We sell science kits to schools and need a radio-controlled tank that pupils build themselves.
It is a wooden tracked tank with a turret and gun, plus a hand-held control.

1. Volume is 20,000 kits a year. It is a cheap product, and cost matters at every piece.
2. It drives forwards and backwards by radio. Steering is not needed.
3. Pupils of eight and over build it in two lessons with a small cross-head screwdriver and pliers. No soldering and no wet glue.
4. Cells and internal plugs must be reachable without taking off the wheels.
5. The tank, without gun barrel and aerial, stays within 230 x 140 x 105 mm.
6. Tank, control and all cells together weigh less than 450 g.
7. Speed on a table is between 0.2 and 0.5 m/s. It climbs a ramp of 1 in 10.
8. The tank runs on 4.5 V and draws at most 1.4 W on the level. Both units use AA cells, up to 14.5 mm in diameter and 50.5 mm long, which the school supplies.
9. The radio works across 5 m of classroom in a licence-free band.
10. The turret roof takes a 50 N press from a child's hand.
11. Toy safety rules apply: no access to gears, no sharp wire ends, and no dangerous heat from a stalled motor or shorted lead.
12. The base of the control should serve later lessons as a mounting plate for small parts.
13. Use is indoors and dry.

We are a small kit maker with sheet cutting, routing, saws, a lathe, printers and moulding presses. Outside firms supply metal pressings, castings, rubber, springs, extrusions, circuit boards and catalogue toy parts.

# The design

## What the tank must pull and carry

I budget 351 g for everything: 216 g for the tank, 20 g for the control and five cells of 23 g. Ordinary plywood could bring the total to about 400 g, so I calculate with a running tank of 336 g.

- **Ramp:** 0.336 kg x 9.81 x 0.1 = 0.33 N, on top of the running losses.
- **Press on the roof:** 50 N, passing through turret, deck, hull sides and axles to the ground.
- **Stall:** a child will hold the tracks, so the motor circuit must survive it.

## Main choices

| Question | Chosen | Alternative | Why it loses |
|---|---|---|---|
| Drive | One gearmotor on the rear axle | One motor per track | Adds a motor and a bridge for steering that nobody asked for |
| Gear ratio | 48:1 | 120:1 from the same range | Even at the motor's free speed, 8,900 / 120 = 74 rpm gives only 0.17 m/s |
| Track | Stretched rubber loop | Pinned links on sprockets | 45 links a side at this pitch, so 90 links and pins to assemble |
| Hull joints | Tapping screws in edge notches | Machine screws and captive nuts | Twelve more loose nuts in hull and turret |
| Cells | On the rear deck | Inside the hull | No room for the box beside motor and receiver, so the hull must grow, and the cells sit behind screws |

## A hull as wide as its battery box

Three AA cells lying across the tank, with springs and a switch, need a box 69 mm long. That sets 70 mm between the hull sides. With 3 mm sides and 21 mm tracks, the tank is 122 mm wide including play.

The gearmotor lies lengthwise at the rear, with the receiver ahead of it. The road axles pass below the floor. The end axles sit 20.5 mm higher than the road axles, so the track rises at both ends and only the road wheels carry weight.

The rear battery has a price. I estimate the balance point 25 mm behind the middle, which is 14 mm ahead of the rear road axle. A sharp start may rock the tank onto its tail, more easily still up the ramp. The force that tips it must be worked out before release; if a start exceeds it, box and turret must move forward.

## Flat panels that pull themselves square

Fourteen plywood panels make hull, turret and motor mount. Tabs locate them in slots cut 0.2 mm larger, and 0.8 mm chamfers lead the tabs in. Twelve 2.3 x 7 screws each pass through a 3 mm panel and bite 4 mm into a notch 1.3 mm wide in the next panel's edge.

I choose 3 mm plywood. The panels weigh about 100 g, and 4 mm would add a third, using up most of the mass still allowed.

Under the 50 N press each turret side puts 25 N on the deck, 13 mm from the hull side. Counting only the 14 mm of deck beneath the turret beyond its window, the stress is 6 x 25 x 13 / (14 x 3²) = 15 MPa. With the whole press over one turret side it is 6 x 50 x 13 x 57 / 70 / (14 x 3²) = 25 MPa. Plywood stands that along its face grain, but not surely across it, so the deck's face grain must run across the tank. The model doesn't set that yet.

With the hand on the middle of the roof, the rear road axle takes the largest share, about 18 N a wheel. Its lever from tyre centre to wall centre is 14.5 mm, so a 2 mm axle sees 32 x 18 x 14.5 / (π x 2³) = 330 MPa. With the hand at the roof's rear edge this axle carries the whole press, 27 N a wheel, and the stress rises to about 500 MPa. At a rear corner one wheel takes about 39 N, or 720 MPa, and an axle of softer steel may bend. That calls for hard-drawn steel and a press test. C45 may not stand that even when drawn. A press so far back also tips the tank onto its tail and loads the drive axle, and pupils could mix up pins of two steels. So all four axles are spring steel wire, which yields above 1,000 MPa but is harder to knurl.

## Motor, speed and pull

I buy the common yellow "TT" gearmotor whole, with a 2 x 108 mm through axle, ordered in spring steel wire. Its gears are enclosed. Two M3 screws clamp it between plywood cheeks that stand in the floor, and a lug at its tail enters the rear plate.

- **Speed:** I expect 0.25 A on the level and 0.7 A stalled on these cells. Then 8,900 x (0.70 - 0.25) / (0.70 - 0.10) / 48 = 139 rpm. At 21.3 mm to the middle of the track band, that is 0.31 m/s.
- **Torque:** 4.2 mN m/A x 48 x 0.67 efficiency = 0.135 N m/A at the axle.
- **Ramp:** running losses are 0.15 A x 0.135 / 0.0213 = 0.95 N. With 0.33 N for the slope, the need is 1.28 N, or 0.30 A. The motor's resettable fuse holds 0.35 A.

## Tracks without teeth or tensioner

The loop is moulded 12 mm short, a stretch of 2.8 %, for about 2.5 N of tension. I expect the loosest loop to keep 1 N after tolerances and relaxation. With 2.75 rad of wrap and a friction of 0.33, both tracks then pull up to 2 x 1 x (e^0.91 - 1) = 3.0 N forwards, against the 1.28 N needed. In reverse the long upper run is the tight one, so they grip less: 2 x 1 x (1 - e^-0.91) = 1.2 N. That moves the tank on the level, at 0.95 N, but not backwards up the ramp. For that the loosest loop must keep 1.1 N, so the loop must be moulded shorter or thicker.

Lugs inside the track straddle the end tyres with 0.3 mm of play a side. With the axle's own play, the track stays 0.9 mm off the hull.

## Wheels that push on by hand

Axles run in 2.3 mm holes in the plywood. Each hub grips only the last 2.5 mm of a knurled tip; the rest of its bore is clear. I estimate 85 N to seat it, which is a firm push for an eight-year-old.

Loose sleeves leave 0.3 mm of float a side. The output gear has 0.4 mm, so side knocks reach the sleeves before the gears.

## Pieces, materials and processes

| Pieces | Material | Process | What it asks of the shape |
|---|---|---|---|
| Hull, turret and motor panels | Plywood, 3 mm | Laser cutting | Flat outlines, through cuts only |
| Hubs | PP | Injection moulding | 1° draft, gate hidden by the tyre |
| Axle sleeves | HDPE | Injection moulding | Gate clear of the running faces |
| Barrel flange, antenna ring, control plate | ABS | Injection moulding | Straight draw |
| Tyres, tracks | Natural rubber | Pressing in moulds | Tyres open on one side; track stretched off its mandrel |
| Idler axles | Spring steel wire | Cropped wire, knurled tips | Plain pins |
| Barrel | Maple dowel, 5 x 150 | Sawing | Crush ribs in the flange take up dowel tolerance |
| Aerials | Spring wire, 0.6 and 0.5 mm | Wire bending | Blunt loop at each tip |
| Circuit boards | FR4 | Etched and populated | Plugs near the deck window |

At 20,000 kits a year, moulds pay for the small repeated pieces. The panels need no tools at all.

## Radio, leads and stalled motors

Both boards use the 27 MHz band and a simple encoder and decoder pair, so no programming is needed. Two push buttons give forward and reverse. A transistor bridge drives the motor, which stops when the signal ends.

The battery plug has a 2.5 mm pitch and the motor plug 2 mm, so pupils cannot swap them. A slot in the rear plate pinches the battery leads and holds them above the drive axle. Resettable fuses guard the tank supply (0.75 A), the motor (0.35 A) and the control (0.1 A). The first sits in the battery box, between the slide switch and the black lead; on the receiver it would leave the battery leads unguarded. The second trips only at about 2 x 0.35 = 0.7 A in a cool room, and the stalled motor draws no more, so it lies against the motor's can, whose heat trips it sooner. A stall turns 0.7² x 4.5 ohms = 2.2 W into heat, which warms the motor's 16 g by 30 K in 16 x 0.45 x 30 / 2.2 = 98 s, or longer with losses. At 50 °C I expect the fuse to trip at about three quarters of 0.7 A, or 0.5 A. A test must show that, and that it still holds on the ramp. By the same share it holds only 0.35 x 0.75 = 0.26 A at 50 °C, less than the 0.30 A of the ramp, so after a stall the tank may not climb until its motor has cooled. A 0.40 A fuse would hold just 0.30 A there and trip at about 0.6 A, still without margin, so the fuse's size and place must be worked out again. A short in the motor's leads is left to the first fuse, which trips only at about 2 x 0.75 = 1.5 A. The bridge's transistors carry 1 A, and 1.5 A only for a moment, so they may overheat first; the short-circuit test must include these leads. Before that, the bridge needs stronger transistors or a fuse between it and the motor socket.

The control's red and black leads are joined by twisting. The fuse lies ahead of the joints. Each has a plastic cap pushed over it, as its bare wire ends would prick.

## Building and opening it

1. Clamp the gearmotor in its cheeks, then add floor, rear plate and receiver.
2. Build the turret and screw it to the deck; fit the aerial and tape down the battery lid.
3. Set the panels into one hull side, bring the white lead up through the deck and plug it on the aerial's tab. Screw that side, then close with the other.
4. Pass the three idler axles through; add sleeves, wheels, tracks and barrel.
5. Slide on the battery case, build the control and cap its two twisted joints.

The battery case slides 4 mm and lifts off. Two screws free the turret roof, and a 46 x 34 mm deck window gives access to the battery and motor plugs. The aerial's plug sits 24 mm ahead of that window, out of reach if it hung under the deck. So its tab points up, and the white lead comes through a 5 mm hole in the deck, which lets the plug through. It is pulled off from outside.

## Check against the brief

| Target | Verdict |
|---|---|
| 20,000 a year, cheap | Processes suit it; not costed, which must be done before release |
| Forward and reverse by radio | Provided by buttons, decoder and bridge; to be tested |
| Two lessons, simple tools | Tools met if the soldered leads, fuses and motor capacitor are supplied ready-made; time and wheel-pushing to be tested |
| Access to cells and plugs | Cells, battery plug, motor plug and aerial's plug met by layout, reach to be tested with small hands |
| 230 x 140 x 105 mm | Met: 200 x 122 x 93 with leads, play and screw heads |
| Under 450 g | Met: 351 g budgeted, about 400 g with ordinary plywood |
| 0.2 to 0.5 m/s | 0.31 calculated; to be tested |
| Ramp of 1 in 10 | 1.28 N needed, up to 3 N of track grip forwards. In reverse the loosest loop misses it with 1.2 N. The motor draws 0.30 A and its fuse holds 0.35 A, a thin margin, but only about 0.26 A against a motor at 50 °C, too little for the ramp; fuse, loop and balance to be settled, then tested |
| 4.5 V, at most 1.4 W, AA cells | 4.5 V met; cells of 14.5 mm have 14.6 mm of room, and at 50.5 mm long they leave the springs 5.7 mm in the box and 4.7 mm in the control; 0.25 A x 4.5 V = 1.1 W for the motor, but the 0.3 A allowed for the whole tank makes 1.35 W, a thin margin, to be tested |
| 5 m radio range | To be tested. 27 MHz is licence-free for low-power toys, so the control's output must be measured too. Kits on one frequency would disturb each other; separate channels aren't in the model yet and must be settled |
| 50 N on the roof | Calculated for a press in the middle of the roof; one at a rear corner puts about 720 MPa on an axle, and spring steel yields above 1,000 MPa. The deck needs its face grain across the tank. Axles and hollow tyres to be tested |
| Toy safety | Gears enclosed, aerial tips looped, battery leads fused in their box, twisted joints capped. The motor's fuse is calculated to trip once a stall has warmed the can. A short in the motor's leads may overheat the bridge before the first fuse trips, so bridge or fusing must change; stall, short circuit and the capped joints to be tested |
| Reusable base | Met: 62 slots and 48 pilot holes, though board and cell holder cover the middle ones until they are taken off |
| Indoors, dry | Met; nothing is sealed |

The weak spots are track tension, which nobody can adjust, and the tail-heavy balance. The track is also moulded to its path round the wheels, so I expect its cured bends to travel round as humps of about 0.5 mm.

I will not release the kit before stall, short circuit and the capped joints are tested, since a child could be burnt or pricked, nor before the axles pass their press test.

design.py (build123d, millimetres) builds the pieces and their assembly, and ends with product, the parts list, where each made piece names the folder of its shop programs. Its other words: bodies: what moves as one, the first standing still; joins: how the copies of a body hold; joints: a tree, each at 0 in the pose drawn; holds_by: the pair that keeps a setting, or hand, or load; loose: taken away before the rest moves; stops: copies that meet at the end of a range; couples: gears, screws, belts and cables; rolls: how it runs on the floor; cables: drawn only; order: each copy with the way it comes from, and how far; show: about six seconds of the product at work; along: threaded on before the wire is fixed; in_place: wound, tied or threaded where it sits; yearly: how many are made in a year; spec: the ratings, loads, sizes and flows of such a product; drives: what moves each axis. Part 1 of 2:

FILE: design.py
"""Radio-controlled plywood tank kit: one motor, forward and reverse, with its two-button transmitter."""
import math

from build123d import *


# ---- Plywood joints: tabs in slots, drawn up by tapping screws in edge notches
PLY = 3
SLOT_PLAY = 0.2
TAB, SHORT_TAB = 10, 8
TAB_LEAD = 0.8  # chamfer that leads a tab into its slot
SCREW_D, SHORT_SCREW_L, SCREW_L = 2.3, 6, 7
SMALL_SCREW_D = 2
M2_HOLE, M2_SCREW_L = 2.2, 10
SCREW_HOLE, PILOT = 2.5, 1.8
NOTCH_W, NOTCH_L = 1.3, 4.5
DRAFT = 1

# ---- Tracks
TRACK_Y, TRACK_W, TRACK_T = 50, 21, 3
END_GRIP, ROAD_GRIP = 2, 1  # drawn unstretched, it is this far inside the tyres; fitted, it lies on them
SLATS, SLAT_GAP, BAND_T = 45, 4.2, 1.6
CROWN_W, CROWN_H = 4, 0.9
MID_WINDOW, SIDE_WINDOW, SIDE_WINDOW_Y = 8, 3, 7.5
SLAT_MARK, SLAT_MARK_Y = (2, 0.25, 2), 4.5  # two small square marks on each slat
LUG_L, LUG_W, LUG_H = 4.8, 2, 2  # a row of round guide lugs inside each edge
LUG_PLAY = 0.3  # to the end tyres' tread: with the axle's play the track stays 0.9 off the hull

# ---- Wheels and axles
END_TYRE_D, END_TYRE_W, ROAD_TYRE_D, ROAD_TYRE_W = 41, 15.5, 30, 9
END_X, END_Z = 74, 37.5
ROAD_X, ROAD_Z = 39, ROAD_TYRE_D / 2 - ROAD_GRIP + TRACK_T
END_FACE_Y, ROAD_FACE_Y = 59, 56
HUB_BOSS_Y = 43.5  # where every hub's boss meets its sleeve
END_HUB = dict(face=28.6, rim=26.6, rim_depth=15, window=(6.2, 11.8), spoke=3, holes=(4.1, 1.3), y=END_FACE_Y)
ROAD_HUB = dict(face=24, rim=22.6, rim_depth=8, window=(5.4, 9.8), spoke=2.6, holes=(3.8, 1), y=ROAD_FACE_Y)
SPOKES, HUB_FACE_T, HUB_WALL, HUB_BOSS_D, HUB_RIB = 6, 2, 1.4, 4.6, (1.2, 2)
CAP_MARK = (2.2, 1.7, 0.4)  # groove round the hub's centre: outer and inner radius, depth
HUB_PROUD, TYRE_GRIP = 0.5, 0.8  # the tyre is stretched 3 % on its rim
BEAD_H, BEAD_T = 0.5, 0.8  # bead round the hub's face that the tyre snaps over
TYRE_SEAT = 2.5  # straight band of the rim that grips the tyre
TYRE_KEYS, TYRE_KEY = 3, (1.2, 1.2, TYRE_SEAT)  # keys on that band that drive the tyre
TREAD_LUGS, SHOULDER_D, SHOULDER_H, TREAD_GROOVE, SHOULDER_NOTCH = 18, 33, 1.5, (3, 0.6), 2
END_POCKETS, ROAD_POCKETS, TYRE_WALL, TYRE_RIB = 12, 6, 1.6, 1
ROAD_GROOVES, ROAD_GROOVE = 60, (0.6, 0.3)
AXLE_D, AXLE_L, AXLE_CHAMFER, AXLE_HOLE = 2, 108, 0.3, 2.3
# A hub grips only the axle's knurled tip, so a palm seats it with 85 N; the tip stops on the floor of the bore.
PRESS_BORE, HUB_GRIP, HUB_GUIDE = 1.9, 2.5, (2.05, 2.2)
END_KNURL = (AXLE_L / 2 - HUB_GRIP, AXLE_L / 2 - AXLE_CHAMFER)  # from the axle's middle
SLEEVE_D, SLEEVE_PLAY = 6, 0.3  # loose spacers between hull and hubs

# ---- Hull; places are (x, z) in the side view
HULL_W = 70
SIDE_Y = HULL_W / 2 + PLY
SIDE_OUTLINE = [(-50, 11.5), (60, 11.5), (88, 37), (62, 55), (-91, 55), (-91, 22)]
SIDE_R, TAIL_R = 5, 10  # the tail's corners stay inside the track's path
SLEEVE_L = HUB_BOSS_Y - SIDE_Y - SLEEVE_PLAY
DECK_Z, DECK_X, DECK_TABS, DECK_SCREWS = 49.5, (-88.5, 64), (-70, -12, 52), (-45, 34)
DECK_TOP = DECK_Z + PLY
FLOOR_Z, FLOOR_X, FLOOR_TABS, FLOOR_SCREWS = 22, (-88.5, 61.5), (-66, 56), (-76, 47)
FLOOR_TOP = FLOOR_Z + PLY
VENT_X, VENTS, VENT_PITCH, VENT = -30, 7, 7, (32, 4)  # under the motor, along the face grain, too narrow for a finger
DECK_WINDOW, WINDOW_R = (46, 34), 3  # under the turret: with the roof off, a finger reaches the plugs
NOSE_AT, NOSE_ANGLE, NOSE_L, NOSE_TAB = (63, 47.4), -35, 19, 6
CHIN_AT, CHIN_ANGLE, CHIN_L = (80.5, 33.8), 42, 22
REAR_AT, REAR_H = (DECK_X[0] + PLY, FLOOR_TOP), DECK_Z - FLOOR_TOP
LEAD_HOLE_D, LEAD_HOLE_Y, LEAD_HOLE_Z = 9, 17, 42.5  # passes the battery plug
LEAD_GRIP, LEAD_Y, LEAD_Z = 2.2, 26, 45  # a slot beside it pinches the pair and holds it above the axle

# ---- Turret and gun
TURRET_X, TURRET_L, TURRET_H, TURRET_Y = -14, 60, 34.5, 22
TURRET_TAB_X = 19
TURRET_IN = 2 * TURRET_Y - PLY
ROOF_W, ROOF_R, ROOF_Z = 52, 3, DECK_TOP + TURRET_H
GUN_Z, ELEVATION = DECK_TOP + TURRET_H / 2, 11
FRONT_WALL_X, REAR_WALL_X, WALL_H = 24, -26, 33.5  # from the turret's middle
FLANGE_D, FLANGE_T, FLANGE_PCD, SOCKET_D, SOCKET_H = 25, 2, 15, 8.8, 16
FLANGE_BLEND = 0.8
BARREL_D, BARREL_L, BARREL_AT = 5, 150, 1.5
SOCKET_BORE, CRUSH_RIBS, CRUSH_D, CRUSH_RIB = 5.3, 3, 4.8, (0.2, 0.8)  # ribs along the whole socket grip any dowel from 4.9 to 5.1

# ---- Gearmotor: the yellow 48 to 1 "TT" unit, bought whole with its through axle
# Its frame: z along the drive axle, x toward the motor. 30/10 x 36/9 x 30/15 x 30/15 = 48 to 1.
MODULE, PRESSURE_ANGLE, BACKLASH = 0.5, 20, 0.12
PINION_TEETH, CROWN_TEETH, FIRST_TEETH, IDLER_TEETH, STEP_TEETH, WHEEL_TEETH = 10, 30, 9, 36, 15, 30
FIRST_SHIFT, STEP_SHIFT = 0.3, 0.15
SHORT_TIP, LONG_TIP, ROOT_CLEAR = 0.9, 1.1, 0.4  # in modules
PIN_X = MODULE * (STEP_TEETH + WHEEL_TEETH) / 2 - 0.1  # set close, as the load spreads the gears by the play in their bores
PIN_D, PIN_L, PIN_Z, PIN_SEAT, PIN_BORE = 1.5, 16, -6.7, 1.55, 1.7
GEAR_BORE, RUN_BORE = 1.95, 2.2
CROWN_Z = (-4.4, -3.2, 1.2, 3.1)  # underside, disc top, pinion top, spacer top
CROWN_FACE, CROWN_NOSE_D = (7, 8.3), 3.5
IDLER_Z, STEP_Z, OUTPUT_Z = (-1.4, 0.8, 5.4), (3.3, 5.3, 7.9), (5.6, 7.7, 17.5)  # the output floats 0.4, so the sleeves take side thrust
STUB_D, STUB_FLATS, STUB_FLAT_L = 5.4, 3.7, 7
PINION_X, PINION_L = 17, 5
GEAR_PLAY = 0.2
CASE_X, CASE_W, CASE_H, CASE_WALL, CASE_R = (-11, 27.8), 22.5, 9.4, 1.3, 3
CEILING = CASE_H - CASE_WALL
MOUNT_X, MOUNT_PITCH, MOUNT_HOLE, MOUNT_SCREW_L = 20.5, 17.5, 3.2, 30
CASE_SCREW_X, CASE_SCREW_Y, CASE_SCREW_L, HEAD_POCKET = 23.5, 5.5, 12, (4.1, 1.8)
PINION_SLOT, CASE_CORE_OUT = 6.6, (24.3, 8.8)
PEG_X, PEG_Y, PEG_D, PEG_H = -8.2, 8.4, 1.7, 2
CRADLE_END, CRADLE_WALL, MOTOR_PLAY = 38, 1, 0.1
HOOK_X, HOOK_L, HOOK_W, HOOK_H = 33, 3, 6.5, 1.4
TAIL_LUG = (5, 5, 2.5)
STRAP_W, STRAP_T, STRAP_STRETCH = 10.5, 1, 0.5  # short by this much at the motor's tail, and again at the hooks
CHEEK_X = (14, 28)
# 130 frame motor
MOTOR_X, MOTOR_D, MOTOR_FLATS, CAN_L, CAP_L = 26.5, 20, 15, 20, 5
MOTOR_NOSE, MOTOR_TAIL, SHAFT_D, SHAFT_OUT = (6, 1.6), (10, 2), 2, 9.5
MOTOR_END = MOTOR_X + CAN_L + CAP_L + MOTOR_TAIL[1]
MOTOR_TAB_X, MOTOR_TAB_Y, MOTOR_TAB = MOTOR_X + CAN_L + CAP_L / 2, 6, (2, 0.3, 4)
MOTOR_FUSE_X, MOTOR_FUSE_TURN, MOTOR_FUSE_LEGS = 42.2, 50.1, (5.5, 7.8)  # lies against the can, turned so that its long leg meets the lower tab

# ---- Battery box for three AA cells (IEC LR6); origin in the middle of its underside
# The lid is a tray with a cap at its right end, and is taped down. The case slides 4 to the left, over a detent, and lifts off.
CELL_D, CELL_L, CELL_PITCH, CELL_GRAMS = 14.3, 50.3, 15.1, 23
BOX_X, BOX_W, BOX_L, BOX_H, BOX_WALL, BOX_R = -69, 48, 69, 18.5, 1.2, 3.5
SEAM_Y, SEAM_Z, BOX_PLAY, BOX_SLIDE = -29.5, 4, 0.1, 4
CAP_TAB, CAP_FLUTES, CAP_FLUTE = (8, 2.5), 5, (0.8, 0.3, 11)
LID_HOOK, LID_HOOK_Z = (8, 1.2), 6  # holds the case's left end down
DETENT, DETENT_H, DETENT_RAMP = (16, 12), 0.35, 30  # a tongue in the lid; it bends 0.6 % and lets go at 8 N
BOX_CELL_Z, PARTITION_Y = 8.7, 25
CONTACT_T, CONTACT_H, CONTACT_W = 0.4, 11, 10
SPRING_BORE, SPRING_WIRE = (3.6, 2), 0.6  # inner radius at the foot and at the top
TAPE = (30, 24, 1)
BOX_SWITCH_AT, BOX_SWITCH, SLIDER, SLIDER_TRAVEL = (13, 29.2), (9, 4, 4), 2, 2
BOX_EXIT = (-19, 14.5)  # where the leads leave the left end
BOX_FUSE_AT, BOX_FUSE_LEGS = (7.05, 30.05, 8.8), (5.5, 4.5)  # stands beside the slide switch's tab, clear of the lid's hook and end wall as the case slides

# ---- Boards
BOARD_T, SPACER_D = 1.2, 5
RX_X, RX_L, RX_W, RX_PITCH, RX_SPACER = 15.5, 52, 38, 44, 2  # the receiver stands on the floor, parts up
RX_HOLES, RX_COIL, RX_ANTENNA = [(-RX_PITCH / 2, 0), (RX_PITCH / 2, 0)], (19, 11), (22, -7)
RX_SOCKETS = {"battery": (-21.3, 10), "motor": (-22, -10)}
SOCKETS = {"battery": (5.75, 7.4, 7), "motor": (4.5, 5.9, 6)}  # JST XH and PH, two ways: neither plug fits the other's socket
PLUG_PROUD, PLUG_GRIP = 2, 0.04
COIL_BASE, COIL_D, COIL_H = (6, 1.5), 4.6, 9

# ---- Tank antenna
ANTENNA_AT, ANTENNA_WAY, ANTENNA_D, EYE_R = (37.5, -4.5), -53, 0.6, 1.5
EYE, TIP_LOOP = [("BEND", 145, EYE_R)] * 2, [("BEND", 145, 2)] * 2
ANTENNA_BENDS = [*EYE, ("FEED", 27), ("TURN", 80), ("BEND", 90, EYE_R), ("FEED", 166), *TIP_LOOP]
RING_D, RING_H = 7, 2.5
TERMINAL_D, TERMINAL_T = 5, 0.5  # the eye of a terminal, which an antenna's eye is clamped on
BLADE_AT, BLADE_W, BLADE_L = -4.2, 2.8, 10  # a 2.8 x 0.5 tab (DIN 46244) stands up beside the ring
ANTENNA_HOLE_AT, ANTENNA_HOLE_D = -10, 5  # passes the white lead with its receptacle
RECEPTACLE, RECEPTACLE_GRIP = (1.8, 3.8, 6), 5.5
CRIMP_D, CRIMP_L = 2, 4.5
WAVE_WASHER = (5, 0.5)  # keeps the antenna's contact tight as wood and ring settle

# ---- Transmitter; origin in the middle of the plate's face
TX_AT, TX_TURN, TX_TILT = (115.5, 50.5), 99, 50
PLATE_L, PLATE_W, PLATE_H, PLATE_T, PLATE_RIM, PLATE_R = 95, 40, 4, 2.4, 1.5, 2.5
GRID, GRID_COUNT, GRID_SLOT, GRID_HOLE = (10, 5), (9, 7), 8, 2.2
CORNER_HOLES = (90, 35)
TX_W, TX_LOW, TX_SHOULDER, TX_TOP, TX_TOP_W, TX_ARC = 42, -13.5, 3, 15.3, 16, 20
TX_BOSS_D, TX_BOSS_H = 4.6, 2.5  # under the board
TX_WINDOW, TX_WINDOW_D = (-2, 8), 7
TX_HOLES = [(-1, 0), (5, 12.5)]
TX_BUTTONS, TX_COIL = [(-8.5, 0), (6.5, 0)], (14.5, 0)
TX_PLUS, TX_MINUS, TX_ANTENNA = (-15, -0.5), (-17, -4), (-8, 11)
TX_FACE = TX_BOSS_H + BOARD_T
SWITCH_W, SWITCH_H, COVER_T, BUTTON_D, BUTTON_H, BUTTON_TRAVEL = 6, 3.2, 0.3, 3.4, 6.5, 0.25
WHIP_D, WHIP_TERMINAL_WAY, WHIP_CRIMP_AT = 0.5, 120, 4
WHIP_BENDS = [*EYE, ("FEED", 8), ("BEND", 90, 1), ("TURN", 90), ("BEND", 3960, 2, 0.9),
              ("TURN", 90), ("BEND", 92, 1), ("BEND", 22, 480), *TIP_LOOP]
HOLDER_L, HOLDER_W, HOLDER_H, HOLDER_WALL = 58, 32, 14, 1.2
HOLDER_TOP = -PLATE_T - TAPE[2]
KNIFE_L, KNIFE_W, KNIFE_T, KNIFE_OPEN, RIVET_D = 18, 4.5, 0.5, 150, 2.4
JAW_AT, JAW_L, JAW_T = CELL_PITCH - 2, 4, 0.5
FUSE_D, FUSE_T, FUSE_PITCH, FUSE_LEGS = 7, 2.4, 3, (CELL_PITCH / 2, 5.5)  # on the holder's plus contact, ahead of the twisted joints
LEAD_D = 1.2

CUT = Mode.SUBTRACT
UP = (Align.CENTER, Align.CENTER, Align.MIN)
DOWN = (Align.CENTER, Align.CENTER, Align.MAX)


def sin(degrees):
    return math.sin(math.radians(degrees))


def cos(degrees):
    return math.cos(math.radians(degrees))


def polar(radius, degrees):
    return radius * cos(degrees), radius * sin(degrees)


def lean(depth):
    """How far a moulded wall of this depth leans."""
    return depth * math.tan(math.radians(DRAFT))


def pair(x, y):
    """A place and its mirror image across the x axis."""
    return [(x, y), (x, -y)]


# ================================================================ Plywood panels
def slot(length):
    """Cuts the slot for a tab out of the current sketch."""
    Rectangle(length + SLOT_PLAY, PLY + SLOT_PLAY, mode=CUT)


def tongue(length, reach):
    """Two tabs back to back, `reach` from tip to tip, with their corners eased."""
    with BuildSketch() as outline:
        Rectangle(length, reach)
        chamfer(outline.vertices(), TAB_LEAD)
    return outline.sketch


def tabbed(span, width, tabs, notches=(), tab=TAB):
    """A panel that stands between two walls, with tabs and screw notches in both edges."""
    with BuildSketch() as outline:
        with Locations((sum(span) / 2, 0)):
            Rectangle(span[1] - span[0], width)
        with Locations([(x, 0) for x in tabs]):
            add(tongue(tab, width + 2 * PLY))
        for x in notches:
            with Locations(pair(x, width / 2)):
                Rectangle(NOTCH_W, 2 * NOTCH_L, mode=CUT)
    return outline.sketch


def make_hull_side():
    with BuildPart() as side:
        with BuildSketch() as outline:
            Polygon(*SIDE_OUTLINE, align=None)
            fillet(outline.vertices().sort_by(Axis.X)[2:], SIDE_R)
            fillet(outline.vertices().group_by(Axis.X)[0], TAIL_R)
            for z, tabs, screws in ((DECK_Z, DECK_TABS, DECK_SCREWS), (FLOOR_Z, FLOOR_TABS, FLOOR_SCREWS)):
                with Locations([(x, z + PLY / 2) for x in tabs]):
                    slot(TAB)
                with Locations([(x, z + PLY / 2) for x in screws]):
                    Circle(SCREW_HOLE / 2, mode=CUT)
            for at, angle, along, tab in ((NOSE_AT, NOSE_ANGLE, NOSE_TAB, SHORT_TAB), (CHIN_AT, CHIN_ANGLE, -CHIN_L / 2, SHORT_TAB), (REAR_AT, 90, REAR_H / 2, TAB)):
                with Locations(Location(at, angle) * Pos(along, PLY / 2)):
                    slot(tab)
            with Locations((-END_X, END_Z), (END_X, END_Z), (-ROAD_X, ROAD_Z), (ROAD_X, ROAD_Z)):
                Circle(AXLE_HOLE / 2, mode=CUT)
        extrude(amount=PLY)
    return side.part


def turret_seats(x):
    """Cuts the four slots and two screw holes that meet the turret's sides."""
    with Locations((x, 0)):
        with GridLocations(2 * TURRET_TAB_X, 2 * TURRET_Y, 2, 2):
            slot(SHORT_TAB)
        with Locations(pair(0, TURRET_Y)):
            Circle(SCREW_HOLE / 2, mode=CUT)


def make_deck():
    with BuildPart() as deck:
        with BuildSketch():
            add(tabbed(DECK_X, HULL_W, DECK_TABS, DECK_SCREWS))
            turret_seats(TURRET_X)
            with Locations((TURRET_X, 0)):
                RectangleRounded(*DECK_WINDOW, WINDOW_R, mode=CUT)
            with Locations(ANTENNA_AT):
                Circle(M2_HOLE / 2, mode=CUT)
                with Locations((ANTENNA_HOLE_AT, 0)):
                    Circle(ANTENNA_HOLE_D / 2, mode=CUT)
        extrude(amount=PLY)
    return deck.part


def make_floor():
    with BuildPart() as floor:
        with BuildSketch():
            add(tabbed(FLOOR_X, HULL_W, FLOOR_TABS, FLOOR_SCREWS))
            with Locations(pair(sum(CHEEK_X) / 2 - END_X, CASE_H + PLY / 2)):
                slot(SHORT_TAB)
            with Locations((RX_X, 0)), Locations(RX_HOLES):
                Circle(M2_HOLE / 2, mode=CUT)
            with Locations((VENT_X, 0)), GridLocations(0, VENT_PITCH, 1, VENTS):
                SlotOverall(*VENT, mode=CUT)
        extrude(amount=PLY)
    return floor.part


def make_nose_plate():
    with BuildPart() as plate:
        extrude(tabbed((0, NOSE_L), HULL_W, [NOSE_TAB], tab=SHORT_TAB), PLY)
    return plate.part


def make_chin_plate():
    with BuildPart() as plate:
        extrude(tabbed((-CHIN_L, 0), HULL_W, [-CHIN_L / 2], tab=SHORT_TAB), PLY)
    return plate.part


def make_rear_plate():
    with BuildPart() as plate:
        with BuildSketch():
            add(tabbed((0, REAR_H), HULL_W, [REAR_H / 2]))
            with Locations((END_Z - FLOOR_TOP, TAIL_LUG[2] / 2)):  # takes the gearbox's tail lug
                Rectangle(TAIL_LUG[1] + 2 * GEAR_PLAY, TAIL_LUG[2] + 2 * GEAR_PLAY, mode=CUT)
            with Locations((LEAD_HOLE_Z - FLOOR_TOP, LEAD_HOLE_Y)):
                Circle(LEAD_HOLE_D / 2, mode=CUT)
            with Locations((LEAD_Z - FLOOR_TOP, (LEAD_HOLE_Y + LEAD_Y + LEAD_D) / 2)):
                Rectangle(LEAD_GRIP, LEAD_Y + LEAD_D - LEAD_HOLE_Y, mode=CUT)
        extrude(amount=PLY)
    return plate.part


def make_motor_cheek():
    with BuildPart() as cheek:
        with BuildSketch():
            with Locations((sum(CHEEK_X) / 2, FLOOR_TOP - END_Z)):
                Rectangle(CHEEK_X[1] - CHEEK_X[0], REAR_H, align=(Align.CENTER, Align.MIN))
                add(tongue(SHORT_TAB, 2 * PLY))
            with Locations(pair(MOUNT_X, MOUNT_PITCH / 2)):
                Circle(MOUNT_HOLE / 2, mode=CUT)
        extrude(amount=PLY)
    return cheek.part


def make_turret_side():
    with BuildPart() as side:
        with BuildSketch():
            add(tabbed((-TURRET_L / 2, TURRET_L / 2), TURRET_H, [-TURRET_TAB_X, TURRET_TAB_X], [0], SHORT_TAB))
            with Locations(Location((REAR_WALL_X, 0), 90), Location((FRONT_WALL_X, 0), 90 + ELEVATION)):
                slot(TAB)
        extrude(amount=PLY)
    return side.part


def make_turret_front():
    with BuildPart() as wall:
        with BuildSketch():
            add(tabbed((-WALL_H / 2, WALL_H / 2), TURRET_IN, [0]))
            with PolarLocations(FLANGE_PCD / 2, 2):
                Circle(PILOT / 2, mode=CUT)
        extrude(amount=PLY)
    return wall.part


def make_turret_rear():
    with BuildPart() as wall:
        extrude(tabbed((-WALL_H / 2, WALL_H / 2), TURRET_IN, [0]), PLY)
    return wall.part


def make_turret_roof():
    with BuildPart() as roof:
        with BuildSketch():
            RectangleRounded(TURRET_L, ROOF_W, ROOF_R)
            turret_seats(0)
        extrude(amount=PLY)
    return roof.part


# ================================================================ Gun
def make_barrel_flange():
    with BuildPart() as flange:
        with BuildSketch():
            Circle(FLANGE_D / 2)
            with PolarLocations(FLANGE_PCD / 2, 4):
                Circle(SCREW_HOLE / 2, mode=CUT)
        extrude(amount=FLANGE_T)
        with BuildSketch(Plane.XY.offset(FLANGE_T)):
            Circle(SOCKET_D / 2)
        extrude(amount=SOCKET_H - FLANGE_T, taper=DRAFT)
        rings = flange.edges().filter_by(lambda edge: edge.geom_type == GeomType.CIRCLE and SOCKET_BORE < 2 * edge.radius < FLANGE_PCD)
        fillet(rings, FLANGE_BLEND)
        bore, mouth = SOCKET_BORE / 2, SOCKET_BORE / 2 + lean(SOCKET_H - BARREL_AT) / 2
        with BuildSketch(Plane.XZ):
            Polygon((0, BARREL_AT), (bore, BARREL_AT), (mouth, SOCKET_H - AXLE_CHAMFER), (mouth + AXLE_CHAMFER, SOCKET_H), (0, SOCKET_H), align=None)
        revolve(axis=Axis.Z, mode=CUT)
        with BuildSketch(Plane.XY.offset(BARREL_AT)), PolarLocations(0, CRUSH_RIBS):
            tip, root = CRUSH_RIB
            Polygon((CRUSH_D / 2, -tip / 2), (mouth + 0.1, -root / 2), (mouth + 0.1, root / 2), (CRUSH_D / 2, tip / 2), align=None)
        extrude(amount=SOCKET_H - BARREL_AT - AXLE_CHAMFER)
        with Locations((0, 0, SOCKET_H - AXLE_CHAMFER)):  # the ribs' lead-in
            Cone(CRUSH_D / 2 - 0.1, mouth - 0.02, 1.2, align=DOWN, mode=CUT)
    return flange.part


def make_barrel():
    with BuildPart() as barrel:
        Cylinder(BARREL_D / 2, BARREL_L, align=UP)
    return barrel.part


# ================================================================ Running gear
def track_line(grow=0):
    """The closed line round the four tyres, `grow` outside the track's inner face; it starts in the middle of the upper run."""
    big, small = END_TYRE_D / 2 - END_GRIP + grow, ROAD_TYRE_D / 2 - ROAD_GRIP + grow
    dx, dz = END_X - ROAD_X, END_Z - ROAD_Z
    leave = math.degrees(math.atan2(dz, dx) - math.asin((big - small) / math.hypot(dx, dz))) - 90
    end = lambda way, angle: (way * (END_X + big * cos(angle)), END_Z + big * sin(angle))
    road = lambda way, angle: (way * (ROAD_X + small * cos(angle)), ROAD_Z + small * sin(angle))
    with BuildLine() as loop:
        Line((0, END_Z + big), end(1, 90))
        ThreePointArc(end(1, 90), end(1, 0), end(1, leave))
        Line(end(1, leave), road(1, leave))
        RadiusArc(road(1, leave), road(1, -90), small)
        Line(road(1, -90), road(-1, -90))
        RadiusArc(road(-1, -90), road(-1, leave), small)
        Line(road(-1, leave), end(-1, leave))
        ThreePointArc(end(-1, leave), end(-1, 0), end(-1, 90))
        Line(end(-1, 90), (0, END_Z + big))
    return Wire(loop.edges())


def track_stations(offset):
    """One place a pitch on the track's inner face, x along it and y outward: offset 0 at the slats, 0.5 at the gaps."""
    line = track_line(BAND_T / 2)
    places = []
    for k in range(SLATS):
        point, way = line.position_at((k + offset) / SLATS), line.tangent_at((k + offset) / SLATS)
        if way.cross(point - Vector(0, END_Z)).Z < 0:
            way = -way
        places.append(Location((point.X, point.Y), math.degrees(math.atan2(way.Y, way.X))) * Pos(0, -BAND_T / 2))
    return places


def make_track():
    with BuildPart() as gap:
        with Locations((0, BAND_T + TRACK_T / 2)):
            Box(SLAT_GAP, TRACK_T, TRACK_W + 2)
        with Locations((0, BAND_T / 2)):
            Box(SLAT_GAP, 2 * BAND_T, MID_WINDOW)
            with Locations((0, 0, -SIDE_WINDOW_Y), (0, 0, SIDE_WINDOW_Y)):
                Box(SLAT_GAP, 2 * BAND_T, SIDE_WINDOW)
    face = END_FACE_Y - HUB_PROUD - SHOULDER_H - TRACK_Y + LUG_PLAY
    slope = SHOULDER_H / ((END_TYRE_D - SHOULDER_D) / 2)
    with BuildPart() as lugs:  # their inner faces lean like the end tyres' shoulder
        with BuildSketch():
            with BuildLine():
                ThreePointArc((-LUG_L / 2, 0), (0, -LUG_H), (LUG_L / 2, 0))
                Polyline((LUG_L / 2, 0), (LUG_L / 2, BAND_T / 2), (-LUG_L / 2, BAND_T / 2), (-LUG_L / 2, 0))
            make_face()
        extrude(amount=face + LUG_W, both=True)
        with BuildSketch(Plane.ZY):
            Polygon(*[(way * (face - slope * y), y) for way, y in ((1, BAND_T), (-1, BAND_T), (-1, -2 * LUG_H), (1, -2 * LUG_H))], align=None)
        extrude(amount=LUG_L, both=True, mode=CUT)
    with BuildPart() as track:
        extrude(Face(track_line(TRACK_T)), TRACK_W / 2, both=True)
        for edge_face in track.faces().filter_by(Plane.XY):
            chamfer(edge_face.edges(), CROWN_H, CROWN_W, reference=edge_face)
        extrude(Face(track_line()), TRACK_W, both=True, mode=CUT)
        with Locations(track_stations(0.5)):
            add(gap.part, mode=CUT)
        with Locations(track_stations(0)):
            add(lugs.part)
            with Locations((0, TRACK_T, -SLAT_MARK_Y), (0, TRACK_T, SLAT_MARK_Y)):
                Box(SLAT_MARK[0], 2 * SLAT_MARK[1], SLAT_MARK[2], mode=CUT)
    return track.part


def spoked_hub(face, rim, rim_depth, window, spoke, holes, y, nut):
    """A hub with its face on z = 0: six windows, a rim for the tyre and a blind boss that presses on the axle."""
    half_pitch = 180 / SPOKES
    with BuildSketch() as opening:
        Polygon((0, 0), polar(face, -half_pitch), polar(face, half_pitch), align=None)
        with PolarLocations(0, 2, -half_pitch, 4 * half_pitch):
            Rectangle(2 * face, spoke, mode=CUT)
        Circle(window[1], mode=Mode.INTERSECT)
        Rectangle(2 * window[0], face, mode=CUT)
        fillet(opening.vertices(), 0.8)
    seat, depth, floor = HUB_FACE_T + TYRE_SEAT, y - HUB_BOSS_Y, y - AXLE_L / 2
    low, high = HUB_FACE_T + HUB_RIB[1], floor + HUB_GRIP
    with BuildPart() as ribs:  # behind the spokes; they rise along the boss as far as it grips the axle
        for k in range(SPOKES // 2):
            with BuildSketch(Plane.XY.offset(-HUB_FACE_T)):
                Rectangle(rim - HUB_WALL, HUB_RIB[0], rotation=(2 * k + 1) * half_pitch)
            extrude(amount=HUB_FACE_T - high, taper=DRAFT)
        with BuildSketch(Plane.XZ):
            Polygon((AXLE_D, -high), (window[0], -low), (rim, -low), (rim, -depth), (AXLE_D, -depth), align=None)
        revolve(axis=Axis.Z, mode=CUT)
    with BuildPart() as hub:
        with BuildSketch(Plane.XZ):
            with Locations((0, -HUB_FACE_T)):
                Rectangle(face / 2, HUB_FACE_T, align=Align.MIN)
                Rectangle(face / 2 + BEAD_H, BEAD_T, align=Align.MIN)
            Polygon((0, -HUB_FACE_T), (0, -depth), (HUB_BOSS_D / 2 - lean(depth), -depth), (HUB_BOSS_D / 2, -HUB_FACE_T), align=None)
            Polygon((rim / 2 - HUB_WALL, -HUB_FACE_T), (rim / 2 - HUB_WALL + lean(rim_depth), -rim_depth), (rim / 2 - lean(rim_depth - seat), -rim_depth),
                    (rim / 2, -seat), (rim / 2, -HUB_FACE_T), align=None)
        revolve(axis=Axis.Z)
        add(ribs.part)
        with Locations((0, 0, -HUB_FACE_T)), PolarLocations(rim / 2 - 0.1, TYRE_KEYS):
            Box(*TYRE_KEY, align=DOWN)
        with BuildSketch():
            with PolarLocations(0, SPOKES):
                add(opening.sketch)
            with PolarLocations(holes[0], SPOKES):
                Circle(holes[1] / 2)
        extrude(amount=-HUB_FACE_T, mode=CUT)
        with BuildSketch():
            for radius, mode in zip(CAP_MARK[:2], (Mode.ADD, CUT)):
                if nut:
                    RegularPolygon(radius, SPOKES, major_radius=False, rotation=half_pitch, mode=mode)
                else:
                    Circle(radius, mode=mode)
        extrude(amount=-CAP_MARK[2], mode=CUT)
        with BuildSketch(Plane.XZ):  # grip, guide and lead-in of the bore
            Polygon((0, -floor), (0, -depth), (HUB_GUIDE[1] / 2 + AXLE_CHAMFER, -depth), (HUB_GUIDE[1] / 2, AXLE_CHAMFER - depth),
                    (HUB_GUIDE[0] / 2, -floor - HUB_GRIP - AXLE_CHAMFER), (PRESS_BORE / 2, -floor - HUB_GRIP), (PRESS_BORE / 2, -floor), align=None)
        revolve(axis=Axis.Z, mode=CUT)
    return hub.part


def make_end_hub():
    return spoked_hub(**END_HUB, nut=True)


def make_road_hub():
    return spoked_hub(**ROAD_HUB, nut=False)


def plain_tyre(hub, diameter, width, shoulder_d, shoulder_h, pockets):
    """A tyre without tread: recessed for its hub's face, bead and keys."""
    bore, seat = (hub["rim"] - TYRE_GRIP) / 2, hub["face"] / 2
    band = HUB_FACE_T + TYRE_SEAT
    front, back = -HUB_PROUD, -HUB_PROUD - width
    with BuildPart() as tyre:
        with BuildSketch(Plane.XZ):
            Polygon((bore, -HUB_FACE_T), (bore, -band), (bore - lean(-back - band), back),
                    (diameter / 2, back), (diameter / 2, front - shoulder_h), (shoulder_d / 2, front), (seat, front),
                    (seat, BEAD_T - HUB_FACE_T), (seat + BEAD_H, BEAD_T - HUB_FACE_T), (seat + BEAD_H, -HUB_FACE_T), align=None)
        revolve(axis=Axis.Z)
        with Locations((0, 0, -HUB_FACE_T)), PolarLocations(hub["rim"] / 2 - 0.1, TYRE_KEYS):
            Box(*TYRE_KEY, align=DOWN, mode=CUT)
        with BuildSketch(Plane.XY.offset(-band)):  # hollow from the inner side, with ribs that stand on the rim
            Circle(diameter / 2 - TYRE_WALL)
            with PolarLocations(0, pockets // 2, 180 / pockets, 180):
                Rectangle(diameter, TYRE_RIB, mode=CUT)
        extrude(amount=-width, mode=CUT)
    return tyre.part


def make_end_tyre():
    radius, (groove_w, groove_depth) = END_TYRE_D / 2, TREAD_GROOVE
    with BuildPart() as groove:
        with BuildSketch(Plane.XZ):
            Polygon((SHOULDER_D / 2, 0), (SHOULDER_D / 2, -SHOULDER_NOTCH), (radius - groove_depth, -2 * SHOULDER_NOTCH),
                    (radius - groove_depth, -END_TYRE_W - 1), (radius + 1, -END_TYRE_W - 1), (radius + 1, 0), align=None)
        extrude(amount=groove_w / 2, both=True)
    with BuildPart() as tyre:
        add(plain_tyre(END_HUB, END_TYRE_D, END_TYRE_W, SHOULDER_D, SHOULDER_H, END_POCKETS))
        with PolarLocations(0, TREAD_LUGS):
            add(groove.part, mode=CUT)
    return tyre.part


def make_road_tyre():
    with BuildPart() as tyre:
        add(plain_tyre(ROAD_HUB, ROAD_TYRE_D, ROAD_TYRE_W, ROAD_TYRE_D - 2, 1, ROAD_POCKETS))
        with PolarLocations(ROAD_TYRE_D / 2, ROAD_GROOVES):
            Box(2 * ROAD_GROOVE[1], ROAD_GROOVE[0], 2 * ROAD_TYRE_W, align=DOWN, mode=CUT)
    return tyre.part


def make_idler_axle():
    """Knurled at both ends; the knurls are listed, not modelled"""
    with BuildPart() as axle:
        Cylinder(AXLE_D / 2, AXLE_L)
        chamfer(axle.edges().filter_by(GeomType.CIRCLE), AXLE_CHAMFER)
    return axle.part


def make_drive_axle():
    """The gearmotor's through axle has the idler axles' sizes"""
    return make_idler_axle()


def bush(diameter, length, bore):
    """A ring with eased edges and a lead-in at each end."""
    with BuildPart() as ring:
        Cylinder(diameter / 2, length, align=UP)
        Hole(bore / 2)
        chamfer(ring.edges().filter_by(GeomType.CIRCLE), AXLE_CHAMFER)
    return ring.part


def make_axle_sleeve():
    with BuildPart() as sleeve:
        with BuildSketch(Plane.XZ):
            Polygon((AXLE_HOLE / 2 + AXLE_CHAMFER, 0), (SLEEVE_D / 2 - lean(SLEEVE_L), 0), (SLEEVE_D / 2, SLEEVE_L), (AXLE_HOLE / 2, SLEEVE_L),
                    (AXLE_HOLE / 2 + lean(SLEEVE_L) / 2, AXLE_CHAMFER), align=None)
        revolve(axis=Axis.Z)
    return sleeve.part


# ================================================================ Gearmotor
def gear_outline(teeth, shift=0, turn=0, addendum=LONG_TIP):
    """Involute spur teeth, the first one centred at `turn` degrees."""
    alpha = math.radians(PRESSURE_ANGLE)
    involute = lambda a: math.tan(a) - a
    pitch = MODULE * teeth / 2
    base, root, tip = pitch * math.cos(alpha), pitch - MODULE * (addendum + ROOT_CLEAR - shift), pitch + MODULE * (addendum + shift)
    half = (math.pi / 2 + 2 * shift * math.tan(alpha) - BACKLASH / MODULE / 2) / teeth + involute(alpha)
    flank = lambda r, way: polar(r, way * math.degrees(half - involute(math.acos(min(base / r, 1)))))
    foot = max(base, root)
    with BuildSketch() as tooth:
        with BuildLine():
            for way in (-1, 1):
                Line((0, 0), flank(foot, way))
                ThreePointArc(flank(foot, way), flank((foot + tip) / 2, way), flank(tip, way))
            Line(flank(tip, -1), flank(tip, 1))
        make_face()
    with BuildSketch() as outline:
        Circle(root)
        with PolarLocations(0, teeth, turn):
            add(tooth.sketch)
    return outline.sketch


def gear_level(outline, low, high):
    """Adds one ring of teeth to the current part."""
    extrude(Plane.XY.offset(low) * outline, high - low, dir=(0, 0, 1))


def make_motor_pinion():
    with BuildPart() as pinion:
        gear_level(gear_outline(PINION_TEETH, addendum=SHORT_TIP), 0, PINION_L)
        with Locations((0, 0, PINION_L)):
            CounterSinkHole(GEAR_BORE / 2, GEAR_BORE / 2 + 0.15, counter_sink_angle=90)
    return pinion.part


def make_crown_gear():
    under, disc, pinion, spacer = CROWN_Z
    pitch_z = -MODULE * PINION_TEETH / 2
    tip_z = pitch_z + SHORT_TIP * MODULE
    half = lambda z: math.pi * MODULE / 4 - BACKLASH - (z - pitch_z) * math.tan(math.radians(PRESSURE_ANGLE))
    with BuildPart() as tooth:
        with BuildSketch(Plane.YZ.offset(CROWN_FACE[0])):
            Polygon((-half(disc), disc), (half(disc), disc), (half(tip_z), tip_z), (-half(tip_z), tip_z), align=None)
        extrude(amount=CROWN_FACE[1] - CROWN_FACE[0])
    with BuildPart() as crown:
        with Locations((0, 0, under)):
            Cylinder(CROWN_FACE[1] + 0.1, disc - under, align=UP)
        with PolarLocations(0, CROWN_TEETH, 180 / CROWN_TEETH):
            add(tooth.part)
        gear_level(gear_outline(FIRST_TEETH, FIRST_SHIFT, addendum=SHORT_TIP), disc, pinion)
        with Locations((0, 0, pinion)):
            Cylinder(CROWN_NOSE_D / 2, spacer - pinion, align=UP)
        Hole(PIN_BORE / 2)
    return crown.part


def make_idler_gear():
    """Turns loose on the drive axle."""
    with BuildPart() as gear:
        gear_level(gear_outline(IDLER_TEETH, -FIRST_SHIFT, addendum=SHORT_TIP), *IDLER_Z[:2])
        gear_level(gear_outline(STEP_TEETH, STEP_SHIFT), *IDLER_Z[1:])
        Hole(RUN_BORE / 2)
    return gear.part


def make_step_gear():
    with BuildPart() as gear:
        gear_level(gear_outline(WHEEL_TEETH, -STEP_SHIFT, 180 / WHEEL_TEETH), *STEP_Z[:2])
        gear_level(gear_outline(STEP_TEETH, STEP_SHIFT), *STEP_Z[1:])
        Hole(PIN_BORE / 2)
    return gear.part


def make_output_gear():
    under, top, stub = OUTPUT_Z
    with BuildPart() as gear:
        gear_level(gear_outline(WHEEL_TEETH, -STEP_SHIFT), under, top)
        with BuildSketch(Plane.XY.offset(top)):
            Circle(STUB_D / 2)
        extrude(amount=stub - top, taper=DRAFT / 2)
        with BuildSketch(Plane.YZ):
            for way in (-1, 1):
                Polygon((way * (STUB_FLATS / 2 + 0.1), stub - STUB_FLAT_L), (way * STUB_D, stub - STUB_FLAT_L), (way * STUB_D, stub), (way * STUB_FLATS / 2, stub), align=None)
        extrude(amount=STUB_D, both=True, mode=CUT)
        with Locations((0, 0, stub)):
            CounterSinkHole(GEAR_BORE / 2, GEAR_BORE / 2 + 0.15, counter_sink_angle=90)
    return gear.part


def motor_section(grow=0):
    with BuildSketch() as section:
        Circle(MOTOR_D / 2 + grow)
        Rectangle(2 * MOTOR_D, MOTOR_FLATS + 2 * grow, mode=Mode.INTERSECT)
    return section.sketch


def case_room():
    """What a case half leaves free for gears and motor, above its parting face."""
    rear, width = CASE_X[0] + CASE_WALL, CASE_W - 2 * CASE_WALL
    shoulder, bulkhead = MOUNT_X - MOUNT_HOLE / 2 - CASE_WALL, MOTOR_X - CASE_WALL - MOTOR_PLAY
    with BuildPart() as bed:
        extrude(Plane.YZ.offset(bulkhead) * motor_section(MOTOR_PLAY), CRADLE_END)
        with BuildSketch(), Locations((MOTOR_X - MOTOR_PLAY - 0.05, 0)):
            Rectangle(MOTOR_D, 2 * MOTOR_D, align=(Align.MIN, Align.CENTER))
        extrude(amount=CASE_H, taper=DRAFT, mode=Mode.INTERSECT)
    with BuildPart() as room:
        with BuildSketch():
            with Locations((rear, 0)):
                Rectangle(shoulder - rear, width, align=(Align.MIN, Align.CENTER))
                Rectangle(bulkhead - rear, PINION_SLOT, align=(Align.MIN, Align.CENTER))
            with Locations((PIN_X, 0)):
                Circle(CROWN_FACE[1] + 0.6)
            with Locations(pair(PEG_X, PEG_Y)):
                Circle(PEG_D / 2 + 1.1, mode=CUT)
        extrude(amount=CEILING, taper=DRAFT)
        add(bed.part)
        with BuildSketch(Plane.YZ.offset(bulkhead - 1)):
            Circle(MOTOR_NOSE[0] / 2 + MOTOR_PLAY)
            Rectangle(MOTOR_D, MOTOR_D, align=(Align.CENTER, Align.MIN), mode=Mode.INTERSECT)
        extrude(amount=2 * CASE_WALL + 1)
    return room.part


def case_shell():
    """What both halves of the gear case share: tray, motor cradle, strap hook and M3 holes."""
    with BuildPart() as cradle:
        extrude(Plane.YZ.offset(MOTOR_X) * motor_section(MOTOR_PLAY + CRADLE_WALL), CRADLE_END)
        with BuildSketch():
            Rectangle(2 * CRADLE_END, 2 * CASE_W)
        extrude(amount=CASE_H, taper=DRAFT, mode=Mode.INTERSECT)
    seat = MOTOR_FLATS / 2 + MOTOR_PLAY + CRADLE_WALL
    with BuildPart() as shell:
        with BuildSketch() as plan:
            with Locations((sum(CASE_X) / 2, 0)):
                Rectangle(CASE_X[1] - CASE_X[0], CASE_W)
            fillet(plan.vertices().group_by(Axis.X)[0], CASE_R)
        extrude(amount=CASE_H, taper=DRAFT)
        add(cradle.part)
        with BuildSketch(Plane.XZ), Locations((HOOK_X, seat)):  # the ramp faces the motor, the catch faces the gears
            Polygon((0, 0), (HOOK_L, 0), (HOOK_L / 3, HOOK_H), (0, HOOK_H), align=None)
        extrude(amount=HOOK_W / 2, both=True)
        add(case_room(), mode=CUT)
        with Locations(pair(MOUNT_X, MOUNT_PITCH / 2)):
            Cone(MOUNT_HOLE / 2, MOUNT_HOLE / 2 + lean(CASE_H), CASE_H, align=UP, mode=CUT)
        with Locations(pair(*CASE_CORE_OUT)):
            Cone(0.95, 0.95 - lean(CEILING), CEILING - HEAD_POCKET[1], align=UP, mode=CUT)
    return shell.part


def make_case_cover():
    with BuildPart() as cover:
        add(case_shell())
        with Locations((PIN_X, 0, CASE_H)):
            Cone(2.2, 1.8, 1, align=UP)
        with Locations((PIN_X, 0, PIN_Z + PIN_L + 0.3)):
            Cylinder(PIN_SEAT / 2, PIN_L, align=DOWN, mode=CUT)
        Hole((STUB_D + GEAR_PLAY) / 2)
        with Locations(pair(CASE_SCREW_X, CASE_SCREW_Y)):
            Cone(RUN_BORE / 2, RUN_BORE / 2 + lean(CASE_H), CASE_H, align=UP, mode=CUT)
            with Locations((0, 0, CASE_H)):
                Hole(HEAD_POCKET[0] / 2, HEAD_POCKET[1])
        with Locations(pair(PEG_X, PEG_Y)):
            Cylinder(PEG_D / 2 + 0.05, PEG_H + 0.5, align=UP, mode=CUT)
    return cover.part


def make_case_base():
    shell = mirror(case_shell(), Plane.XY)
    with BuildPart() as base:
        add(shell)
        for x, top in ((0, IDLER_Z[0] - GEAR_PLAY), (PIN_X, CROWN_Z[0] - GEAR_PLAY / 2)):  # thrust bosses under idler and crown gear
            with Locations((x, 0, -CEILING)):
                Cone(2.3, 2.15, top + CEILING, align=UP)
        Hole(RUN_BORE / 2)
        with Locations((0, 0, -CASE_H)):  # only the top of the boss bears on the axle
            Cone(RUN_BORE / 2 + 0.25, RUN_BORE / 2 + 0.1, CASE_H - 4, align=UP, mode=CUT)
        with Locations((PIN_X, 0, PIN_Z)):
            Cylinder(PIN_SEAT / 2, PIN_L, align=UP, mode=CUT)
        with Locations(pair(CASE_SCREW_X, CASE_SCREW_Y)):
            Hole(SMALL_SCREW_D / 2, CASE_SCREW_L / 2)
        with Locations(pair(PEG_X, PEG_Y)):
            Cone(PEG_D / 2, PEG_D / 2 - 0.1, PEG_H, align=UP)
        with BuildSketch(), Locations((CASE_X[0] - TAIL_LUG[0] / 2, 0)):
            with Locations((CASE_WALL / 4, 0)):
                Rectangle(TAIL_LUG[0] + CASE_WALL / 2, TAIL_LUG[1])
            Circle(SCREW_HOLE / 2, mode=CUT)
        extrude(amount=-TAIL_LUG[2])
    return base.part


def make_motor_strap():
    """Stretched taut from both hooks, over the corners of the motor's cap and round its tail."""
    seat, start = MOTOR_FLATS / 2 + MOTOR_PLAY + CRADLE_WALL, HOOK_X - 3
    taut = [(0, seat), (CRADLE_END, seat), (MOTOR_END - MOTOR_TAIL[1] - STRAP_STRETCH, MOTOR_FLATS / 2), (MOTOR_END - STRAP_STRETCH, MOTOR_TAIL[0] / 2)]
    with BuildPart() as strap:
        with BuildSketch(Plane.XZ):
            inside = Polygon(*[(x, -z) for x, z in taut], *taut[::-1], align=None)
            offset(amount=STRAP_T)
            add(inside, mode=CUT)
            split(bisect_by=Plane.YZ.offset(start))
        extrude(amount=STRAP_W / 2, both=True)
        with Locations((HOOK_X + STRAP_STRETCH, 0)):
            Box(HOOK_L + 1, HOOK_W + 0.4, 2 * CASE_W, align=(Align.MIN, Align.CENTER, Align.CENTER), mode=CUT)
    return strap.part


def make_motor_can():
    with BuildPart() as can:
        extrude(Plane.YZ * motor_section(), CAN_L)
        chamfer(can.faces().sort_by(Axis.X)[0].edges(), 0.5)
        with Locations(Plane.YZ):
            Cylinder(MOTOR_NOSE[0] / 2, MOTOR_NOSE[1], align=DOWN)
            Hole(SHAFT_D / 2 + 0.03)
    return can.part


def make_motor_cap():
    with BuildPart() as cap:
        extrude(Plane.YZ * motor_section(), CAP_L)
        with Locations(Plane.YZ.offset(CAP_L)):
            Cylinder(MOTOR_TAIL[0] / 2, MOTOR_TAIL[1], align=UP)
        with Locations(Plane.YZ):
            Hole(SHAFT_D / 2 + 0.03, CAP_L + 1.2)
    return cap.part


def make_motor_tab():
    with BuildPart() as tab:
        Box(*MOTOR_TAB, align=UP)
    return tab.part


def make_motor_shaft():
    with BuildPart() as shaft:
        Cylinder(SHAFT_D / 2, SHAFT_OUT + CAN_L + CAP_L + 1, align=UP)
        chamfer(shaft.edges().filter_by(GeomType.CIRCLE), 0.2)
    return shaft.part


def make_motor_capacitor():
    with BuildPart() as capacitor:
        Cylinder(2.5, 2)
        fillet(capacitor.edges().filter_by(GeomType.CIRCLE), 0.8)
        Cylinder(0.25, 2 * MOTOR_TAB_Y - MOTOR_TAB[1], rotation=(90, 0, 0))
    return capacitor.part


# ================================================================ Battery box and cells
BOX_END = BOX_L / 2 - BOX_WALL
BOX_IN = BOX_W / 2 - BOX_WALL
NOSE_END = BOX_END - BOX_PLAY - BOX_WALL  # inner face of the case's right end, which lies in the lid's cap
BOX_SPRING = PARTITION_Y + NOSE_END - 2 * CONTACT_T - CELL_L
CAP_TABS = [(way * CELL_PITCH / 2, SEAM_Y, BOX_H) for way in (-1, 1)]
REARWARD = (Align.CENTER, Align.MAX, Align.MAX)


def box_section(inset):
    """The section of the shut box, `inset` inside its skin."""
    with BuildSketch() as section:
        with Locations((0, BOX_H / 2)):
            RectangleRounded(BOX_W - 2 * inset, BOX_H - 2 * inset, BOX_R - inset)
    return section.sketch


def box_shell(mode):
    """The shut box, cut along its seam: the case lies above and left of it (INTERSECT), the lid is the rest (CUT)."""
    with BuildPart() as shell:
        extrude(Plane.XZ * box_section(0), BOX_L / 2, both=True)
        fillet(shell.faces().filter_by(Plane.XZ).edges(), 0.6)
        extrude(Plane.XZ * box_section(BOX_WALL), BOX_END, both=True, mode=CUT)
        with Locations((0, SEAM_Y, SEAM_Z)):
            Box(2 * BOX_W, BOX_L, BOX_H, align=(Align.CENTER, Align.MIN, Align.MIN), mode=mode)
    return shell.part


def make_battery_case():
    ceiling = BOX_H - BOX_WALL
    with BuildPart() as nose:  # end wall and a strip under the cap's top
        extrude(Plane.XZ.offset(NOSE_END + BOX_WALL) * box_section(BOX_WALL + BOX_PLAY), -BOX_WALL - NOSE_END - SEAM_Y - CAP_TAB[1])
        with Locations((0, -NOSE_END, ceiling - BOX_WALL)):
            Box(BOX_W, BOX_L, BOX_H, align=(Align.CENTER, Align.MIN, Align.MAX), mode=CUT)
    with BuildPart() as case:
        add(box_shell(Mode.INTERSECT))
        add(nose.part)
        with Locations((0, SEAM_Y + CAP_TAB[1], ceiling)):
            Box(BOX_W - 2 * BOX_R, CAP_TAB[1], BOX_WALL, align=REARWARD)
        with Locations(CAP_TABS):
            Box(*CAP_TAB, 2 * BOX_WALL, align=REARWARD)
        with Locations((0, 0, ceiling)):
            with Locations((0, PARTITION_Y + BOX_WALL / 2)):  # wall of the switch bay; its edge catches behind the detent
                Box(2 * BOX_IN - 8, BOX_WALL, ceiling - BOX_WALL - BOX_PLAY, align=DOWN)
            with Locations([(way * CELL_PITCH / 2, (PARTITION_Y - NOSE_END) / 2) for way in (-1, 1)]):  # ribs between the cells
                Box(0.5, PARTITION_Y + NOSE_END - 6, CELL_D / 2 + 3, align=DOWN)
        with Locations((0, BOX_END, LID_HOOK_Z)):
            Box(LID_HOOK[0] + 2 * BOX_PLAY, 4 * BOX_WALL, LID_HOOK[1] + 2 * BOX_PLAY, mode=CUT)
        with Locations((*BOX_SWITCH_AT, BOX_H)):
            Box(SLIDER + SLIDER_TRAVEL + 0.4, SLIDER + 0.4, 2 * BOX_WALL, mode=CUT)
        with BuildSketch(Plane.XZ.offset(-BOX_END)), Locations(BOX_EXIT):
            SlotOverall(4.4, 2.2)
        extrude(amount=-BOX_WALL, mode=CUT)
    return case.part

def make_battery_lid():
    ramp = (DETENT_H + BOX_PLAY) / math.tan(math.radians(DETENT_RAMP))
    with BuildPart() as lid:
        add(box_shell(CUT))
        with Locations(CAP_TABS):
            Box(CAP_TAB[0] + 2 * BOX_PLAY, CAP_TAB[1] + BOX_PLAY, 2 * BOX_WALL, align=REARWARD, mode=CUT)
        with Locations((0, -BOX_L / 2, BOX_H / 2)), GridLocations(CELL_PITCH / 2, 0, CAP_FLUTES, 1):
            Box(CAP_FLUTE[0], 2 * CAP_FLUTE[1], CAP_FLUTE[2], mode=CUT)
        with Locations((0, BOX_END - BOX_PLAY, LID_HOOK_Z + LID_HOOK[1] / 2)):
            Box(*LID_HOOK, LID_HOOK_Z, align=REARWARD)
            Box(LID_HOOK[0], BOX_WALL, LID_HOOK[1], align=(Align.CENTER, Align.MIN, Align.MAX))
        with BuildSketch(), Locations((0, PARTITION_Y + BOX_WALL + 2 * ramp)):  # slit round the tongue
            with Locations((0, 1)):
                Rectangle(DETENT[0] + 2, DETENT[1] + 1, align=(Align.CENTER, Align.MAX))
            Rectangle(*DETENT, align=(Align.CENTER, Align.MAX), mode=CUT)
        extrude(amount=BOX_WALL, mode=CUT)
        with BuildSketch(Plane.YZ), Locations((PARTITION_Y + BOX_WALL, BOX_WALL)):
            Polygon((0, 0), (2 * ramp, 0), (ramp, DETENT_H + BOX_PLAY), align=None)
        extrude(amount=DETENT[0] / 2, both=True)
    return lid.part


def contact_plate(width):
    with BuildPart() as plate:
        with BuildSketch():
            RectangleRounded(width, CONTACT_H, 2)
        extrude(amount=CONTACT_T)
    return plate.part


def make_link_plate():
    return contact_plate(CELL_PITCH + CONTACT_W)


def make_end_plate():
    return contact_plate(CONTACT_W)


def cell_spring(length):
    """A conical contact spring at its fitted length; it is 9 long when free."""
    with BuildPart() as spring:
        Cone(*[radius + SPRING_WIRE for radius in SPRING_BORE], length, align=UP)
        Cone(*SPRING_BORE, length, align=UP, mode=CUT)
    return spring.part


def make_box_spring():
    return cell_spring(BOX_SPRING)


def make_slide_switch():
    with BuildPart() as switch:
        Box(*BOX_SWITCH, align=DOWN)
        with Locations((0, 0, -1)):
            Box(SLIDER + SLIDER_TRAVEL + 2, SLIDER + 0.2, 1.2, align=DOWN, mode=CUT)
        Box(SLIDER + SLIDER_TRAVEL, SLIDER + 0.2, 1, align=DOWN, mode=CUT)
        with Locations((0, 0, -BOX_SWITCH[2])), GridLocations(5, 0, 2, 1):
            Box(0.4, 1.2, 2.5, align=DOWN)
    return switch.part


def make_switch_slider():
    with BuildPart() as slider:
        with Locations((0, 0, -1.1)):
            Box(SLIDER + 2, SLIDER, 1, align=DOWN)
            Box(SLIDER, SLIDER, BOX_WALL + 3, align=UP)
    return slider.part


def make_cell():
    with BuildPart() as cell:
        Cylinder(CELL_D / 2, CELL_L - 1.2, align=UP)
        fillet(cell.edges().filter_by(GeomType.CIRCLE), 0.5)
        Cylinder(2.55, CELL_L, align=UP)
    return cell.part


def make_foam_tape():
    with BuildPart() as tape:
        Box(*TAPE, align=UP)
    return tape.part


# ================================================================ Radio
def make_receiver_board():
    with BuildPart() as board:
        with BuildSketch():
            RectangleRounded(RX_L, RX_W, 2)
            with Locations(RX_HOLES):
                Circle(SCREW_HOLE / 2, mode=CUT)
        extrude(amount=BOARD_T)
    return board.part


def make_transmitter_board():
    with BuildPart() as board:
        with BuildSketch():
            with BuildLine():
                Polyline((0, TX_LOW), (TX_W / 2, TX_LOW), (TX_W / 2, TX_SHOULDER))
                RadiusArc((TX_W / 2, TX_SHOULDER), (TX_TOP_W / 2, TX_TOP), -TX_ARC)
                Line((TX_TOP_W / 2, TX_TOP), (0, TX_TOP))
                mirror(about=Plane.YZ)
            make_face()
            with Locations(TX_WINDOW):
                Circle(TX_WINDOW_D / 2, mode=CUT)
            with Locations(TX_HOLES):
                Circle(SCREW_HOLE / 2, mode=CUT)
        extrude(amount=BOARD_T)
    return board.part


def make_receiver_spacer():
    return bush(SPACER_D, RX_SPACER, SCREW_HOLE)


def wire_socket(depth, width, height):
    with BuildPart() as socket:
        Box(depth, width, height, align=UP)
        with Locations((0, 0, 1.5)):
            Box(depth - 1.2, width - 1.2, height, align=UP, mode=CUT)
            with Locations((-depth / 2, 0)):  # keyway
                Box(2, 1.2, height, align=UP, mode=CUT)
    return socket.part


def wire_plug(depth, width, height):
    with BuildPart() as plug:
        with Locations((0, 0, 1.5)):
            Box(depth - 1.2 + PLUG_GRIP, width - 1.2 + PLUG_GRIP, height - 1.5, align=UP)
            with Locations((-0.25, 0)):  # key
                Box(depth - 0.7, 1, height - 1.5, align=UP)
        with Locations((0, 0, height)):
            Box(depth - 1, width, PLUG_PROUD, align=UP)
    return plug.part


def make_socket():
    return wire_socket(*SOCKETS["motor"])


def make_plug():
    return wire_plug(*SOCKETS["motor"])


def make_battery_socket():
    return wire_socket(*SOCKETS["battery"])


def make_battery_plug():
    return wire_plug(*SOCKETS["battery"])


def terminal_eye(hole, reach, width):
    """A flat eye with a neck toward +x."""
    with BuildPart() as eye:
        with BuildSketch():
            Circle(TERMINAL_D / 2)
            Rectangle(reach, width, align=(Align.MIN, Align.CENTER))
            Circle(hole / 2, mode=CUT)
        extrude(amount=TERMINAL_T)
    return eye.part


def make_antenna_terminal():
    with BuildPart() as terminal:
        add(terminal_eye(M2_HOLE, -BLADE_AT, BLADE_W), rotation=(0, 0, 180))
        with Locations((BLADE_AT, 0, TERMINAL_T)):
            Box(TERMINAL_T, BLADE_W, BLADE_L + TERMINAL_T, align=DOWN)
        fillet(terminal.edges().filter_by(Axis.Y).group_by(Axis.Z)[-1].sort_by(Axis.X)[0], TERMINAL_T)
        chamfer(terminal.edges().filter_by(Axis.X).group_by(Axis.Z)[0], 0.5)
    return terminal.part
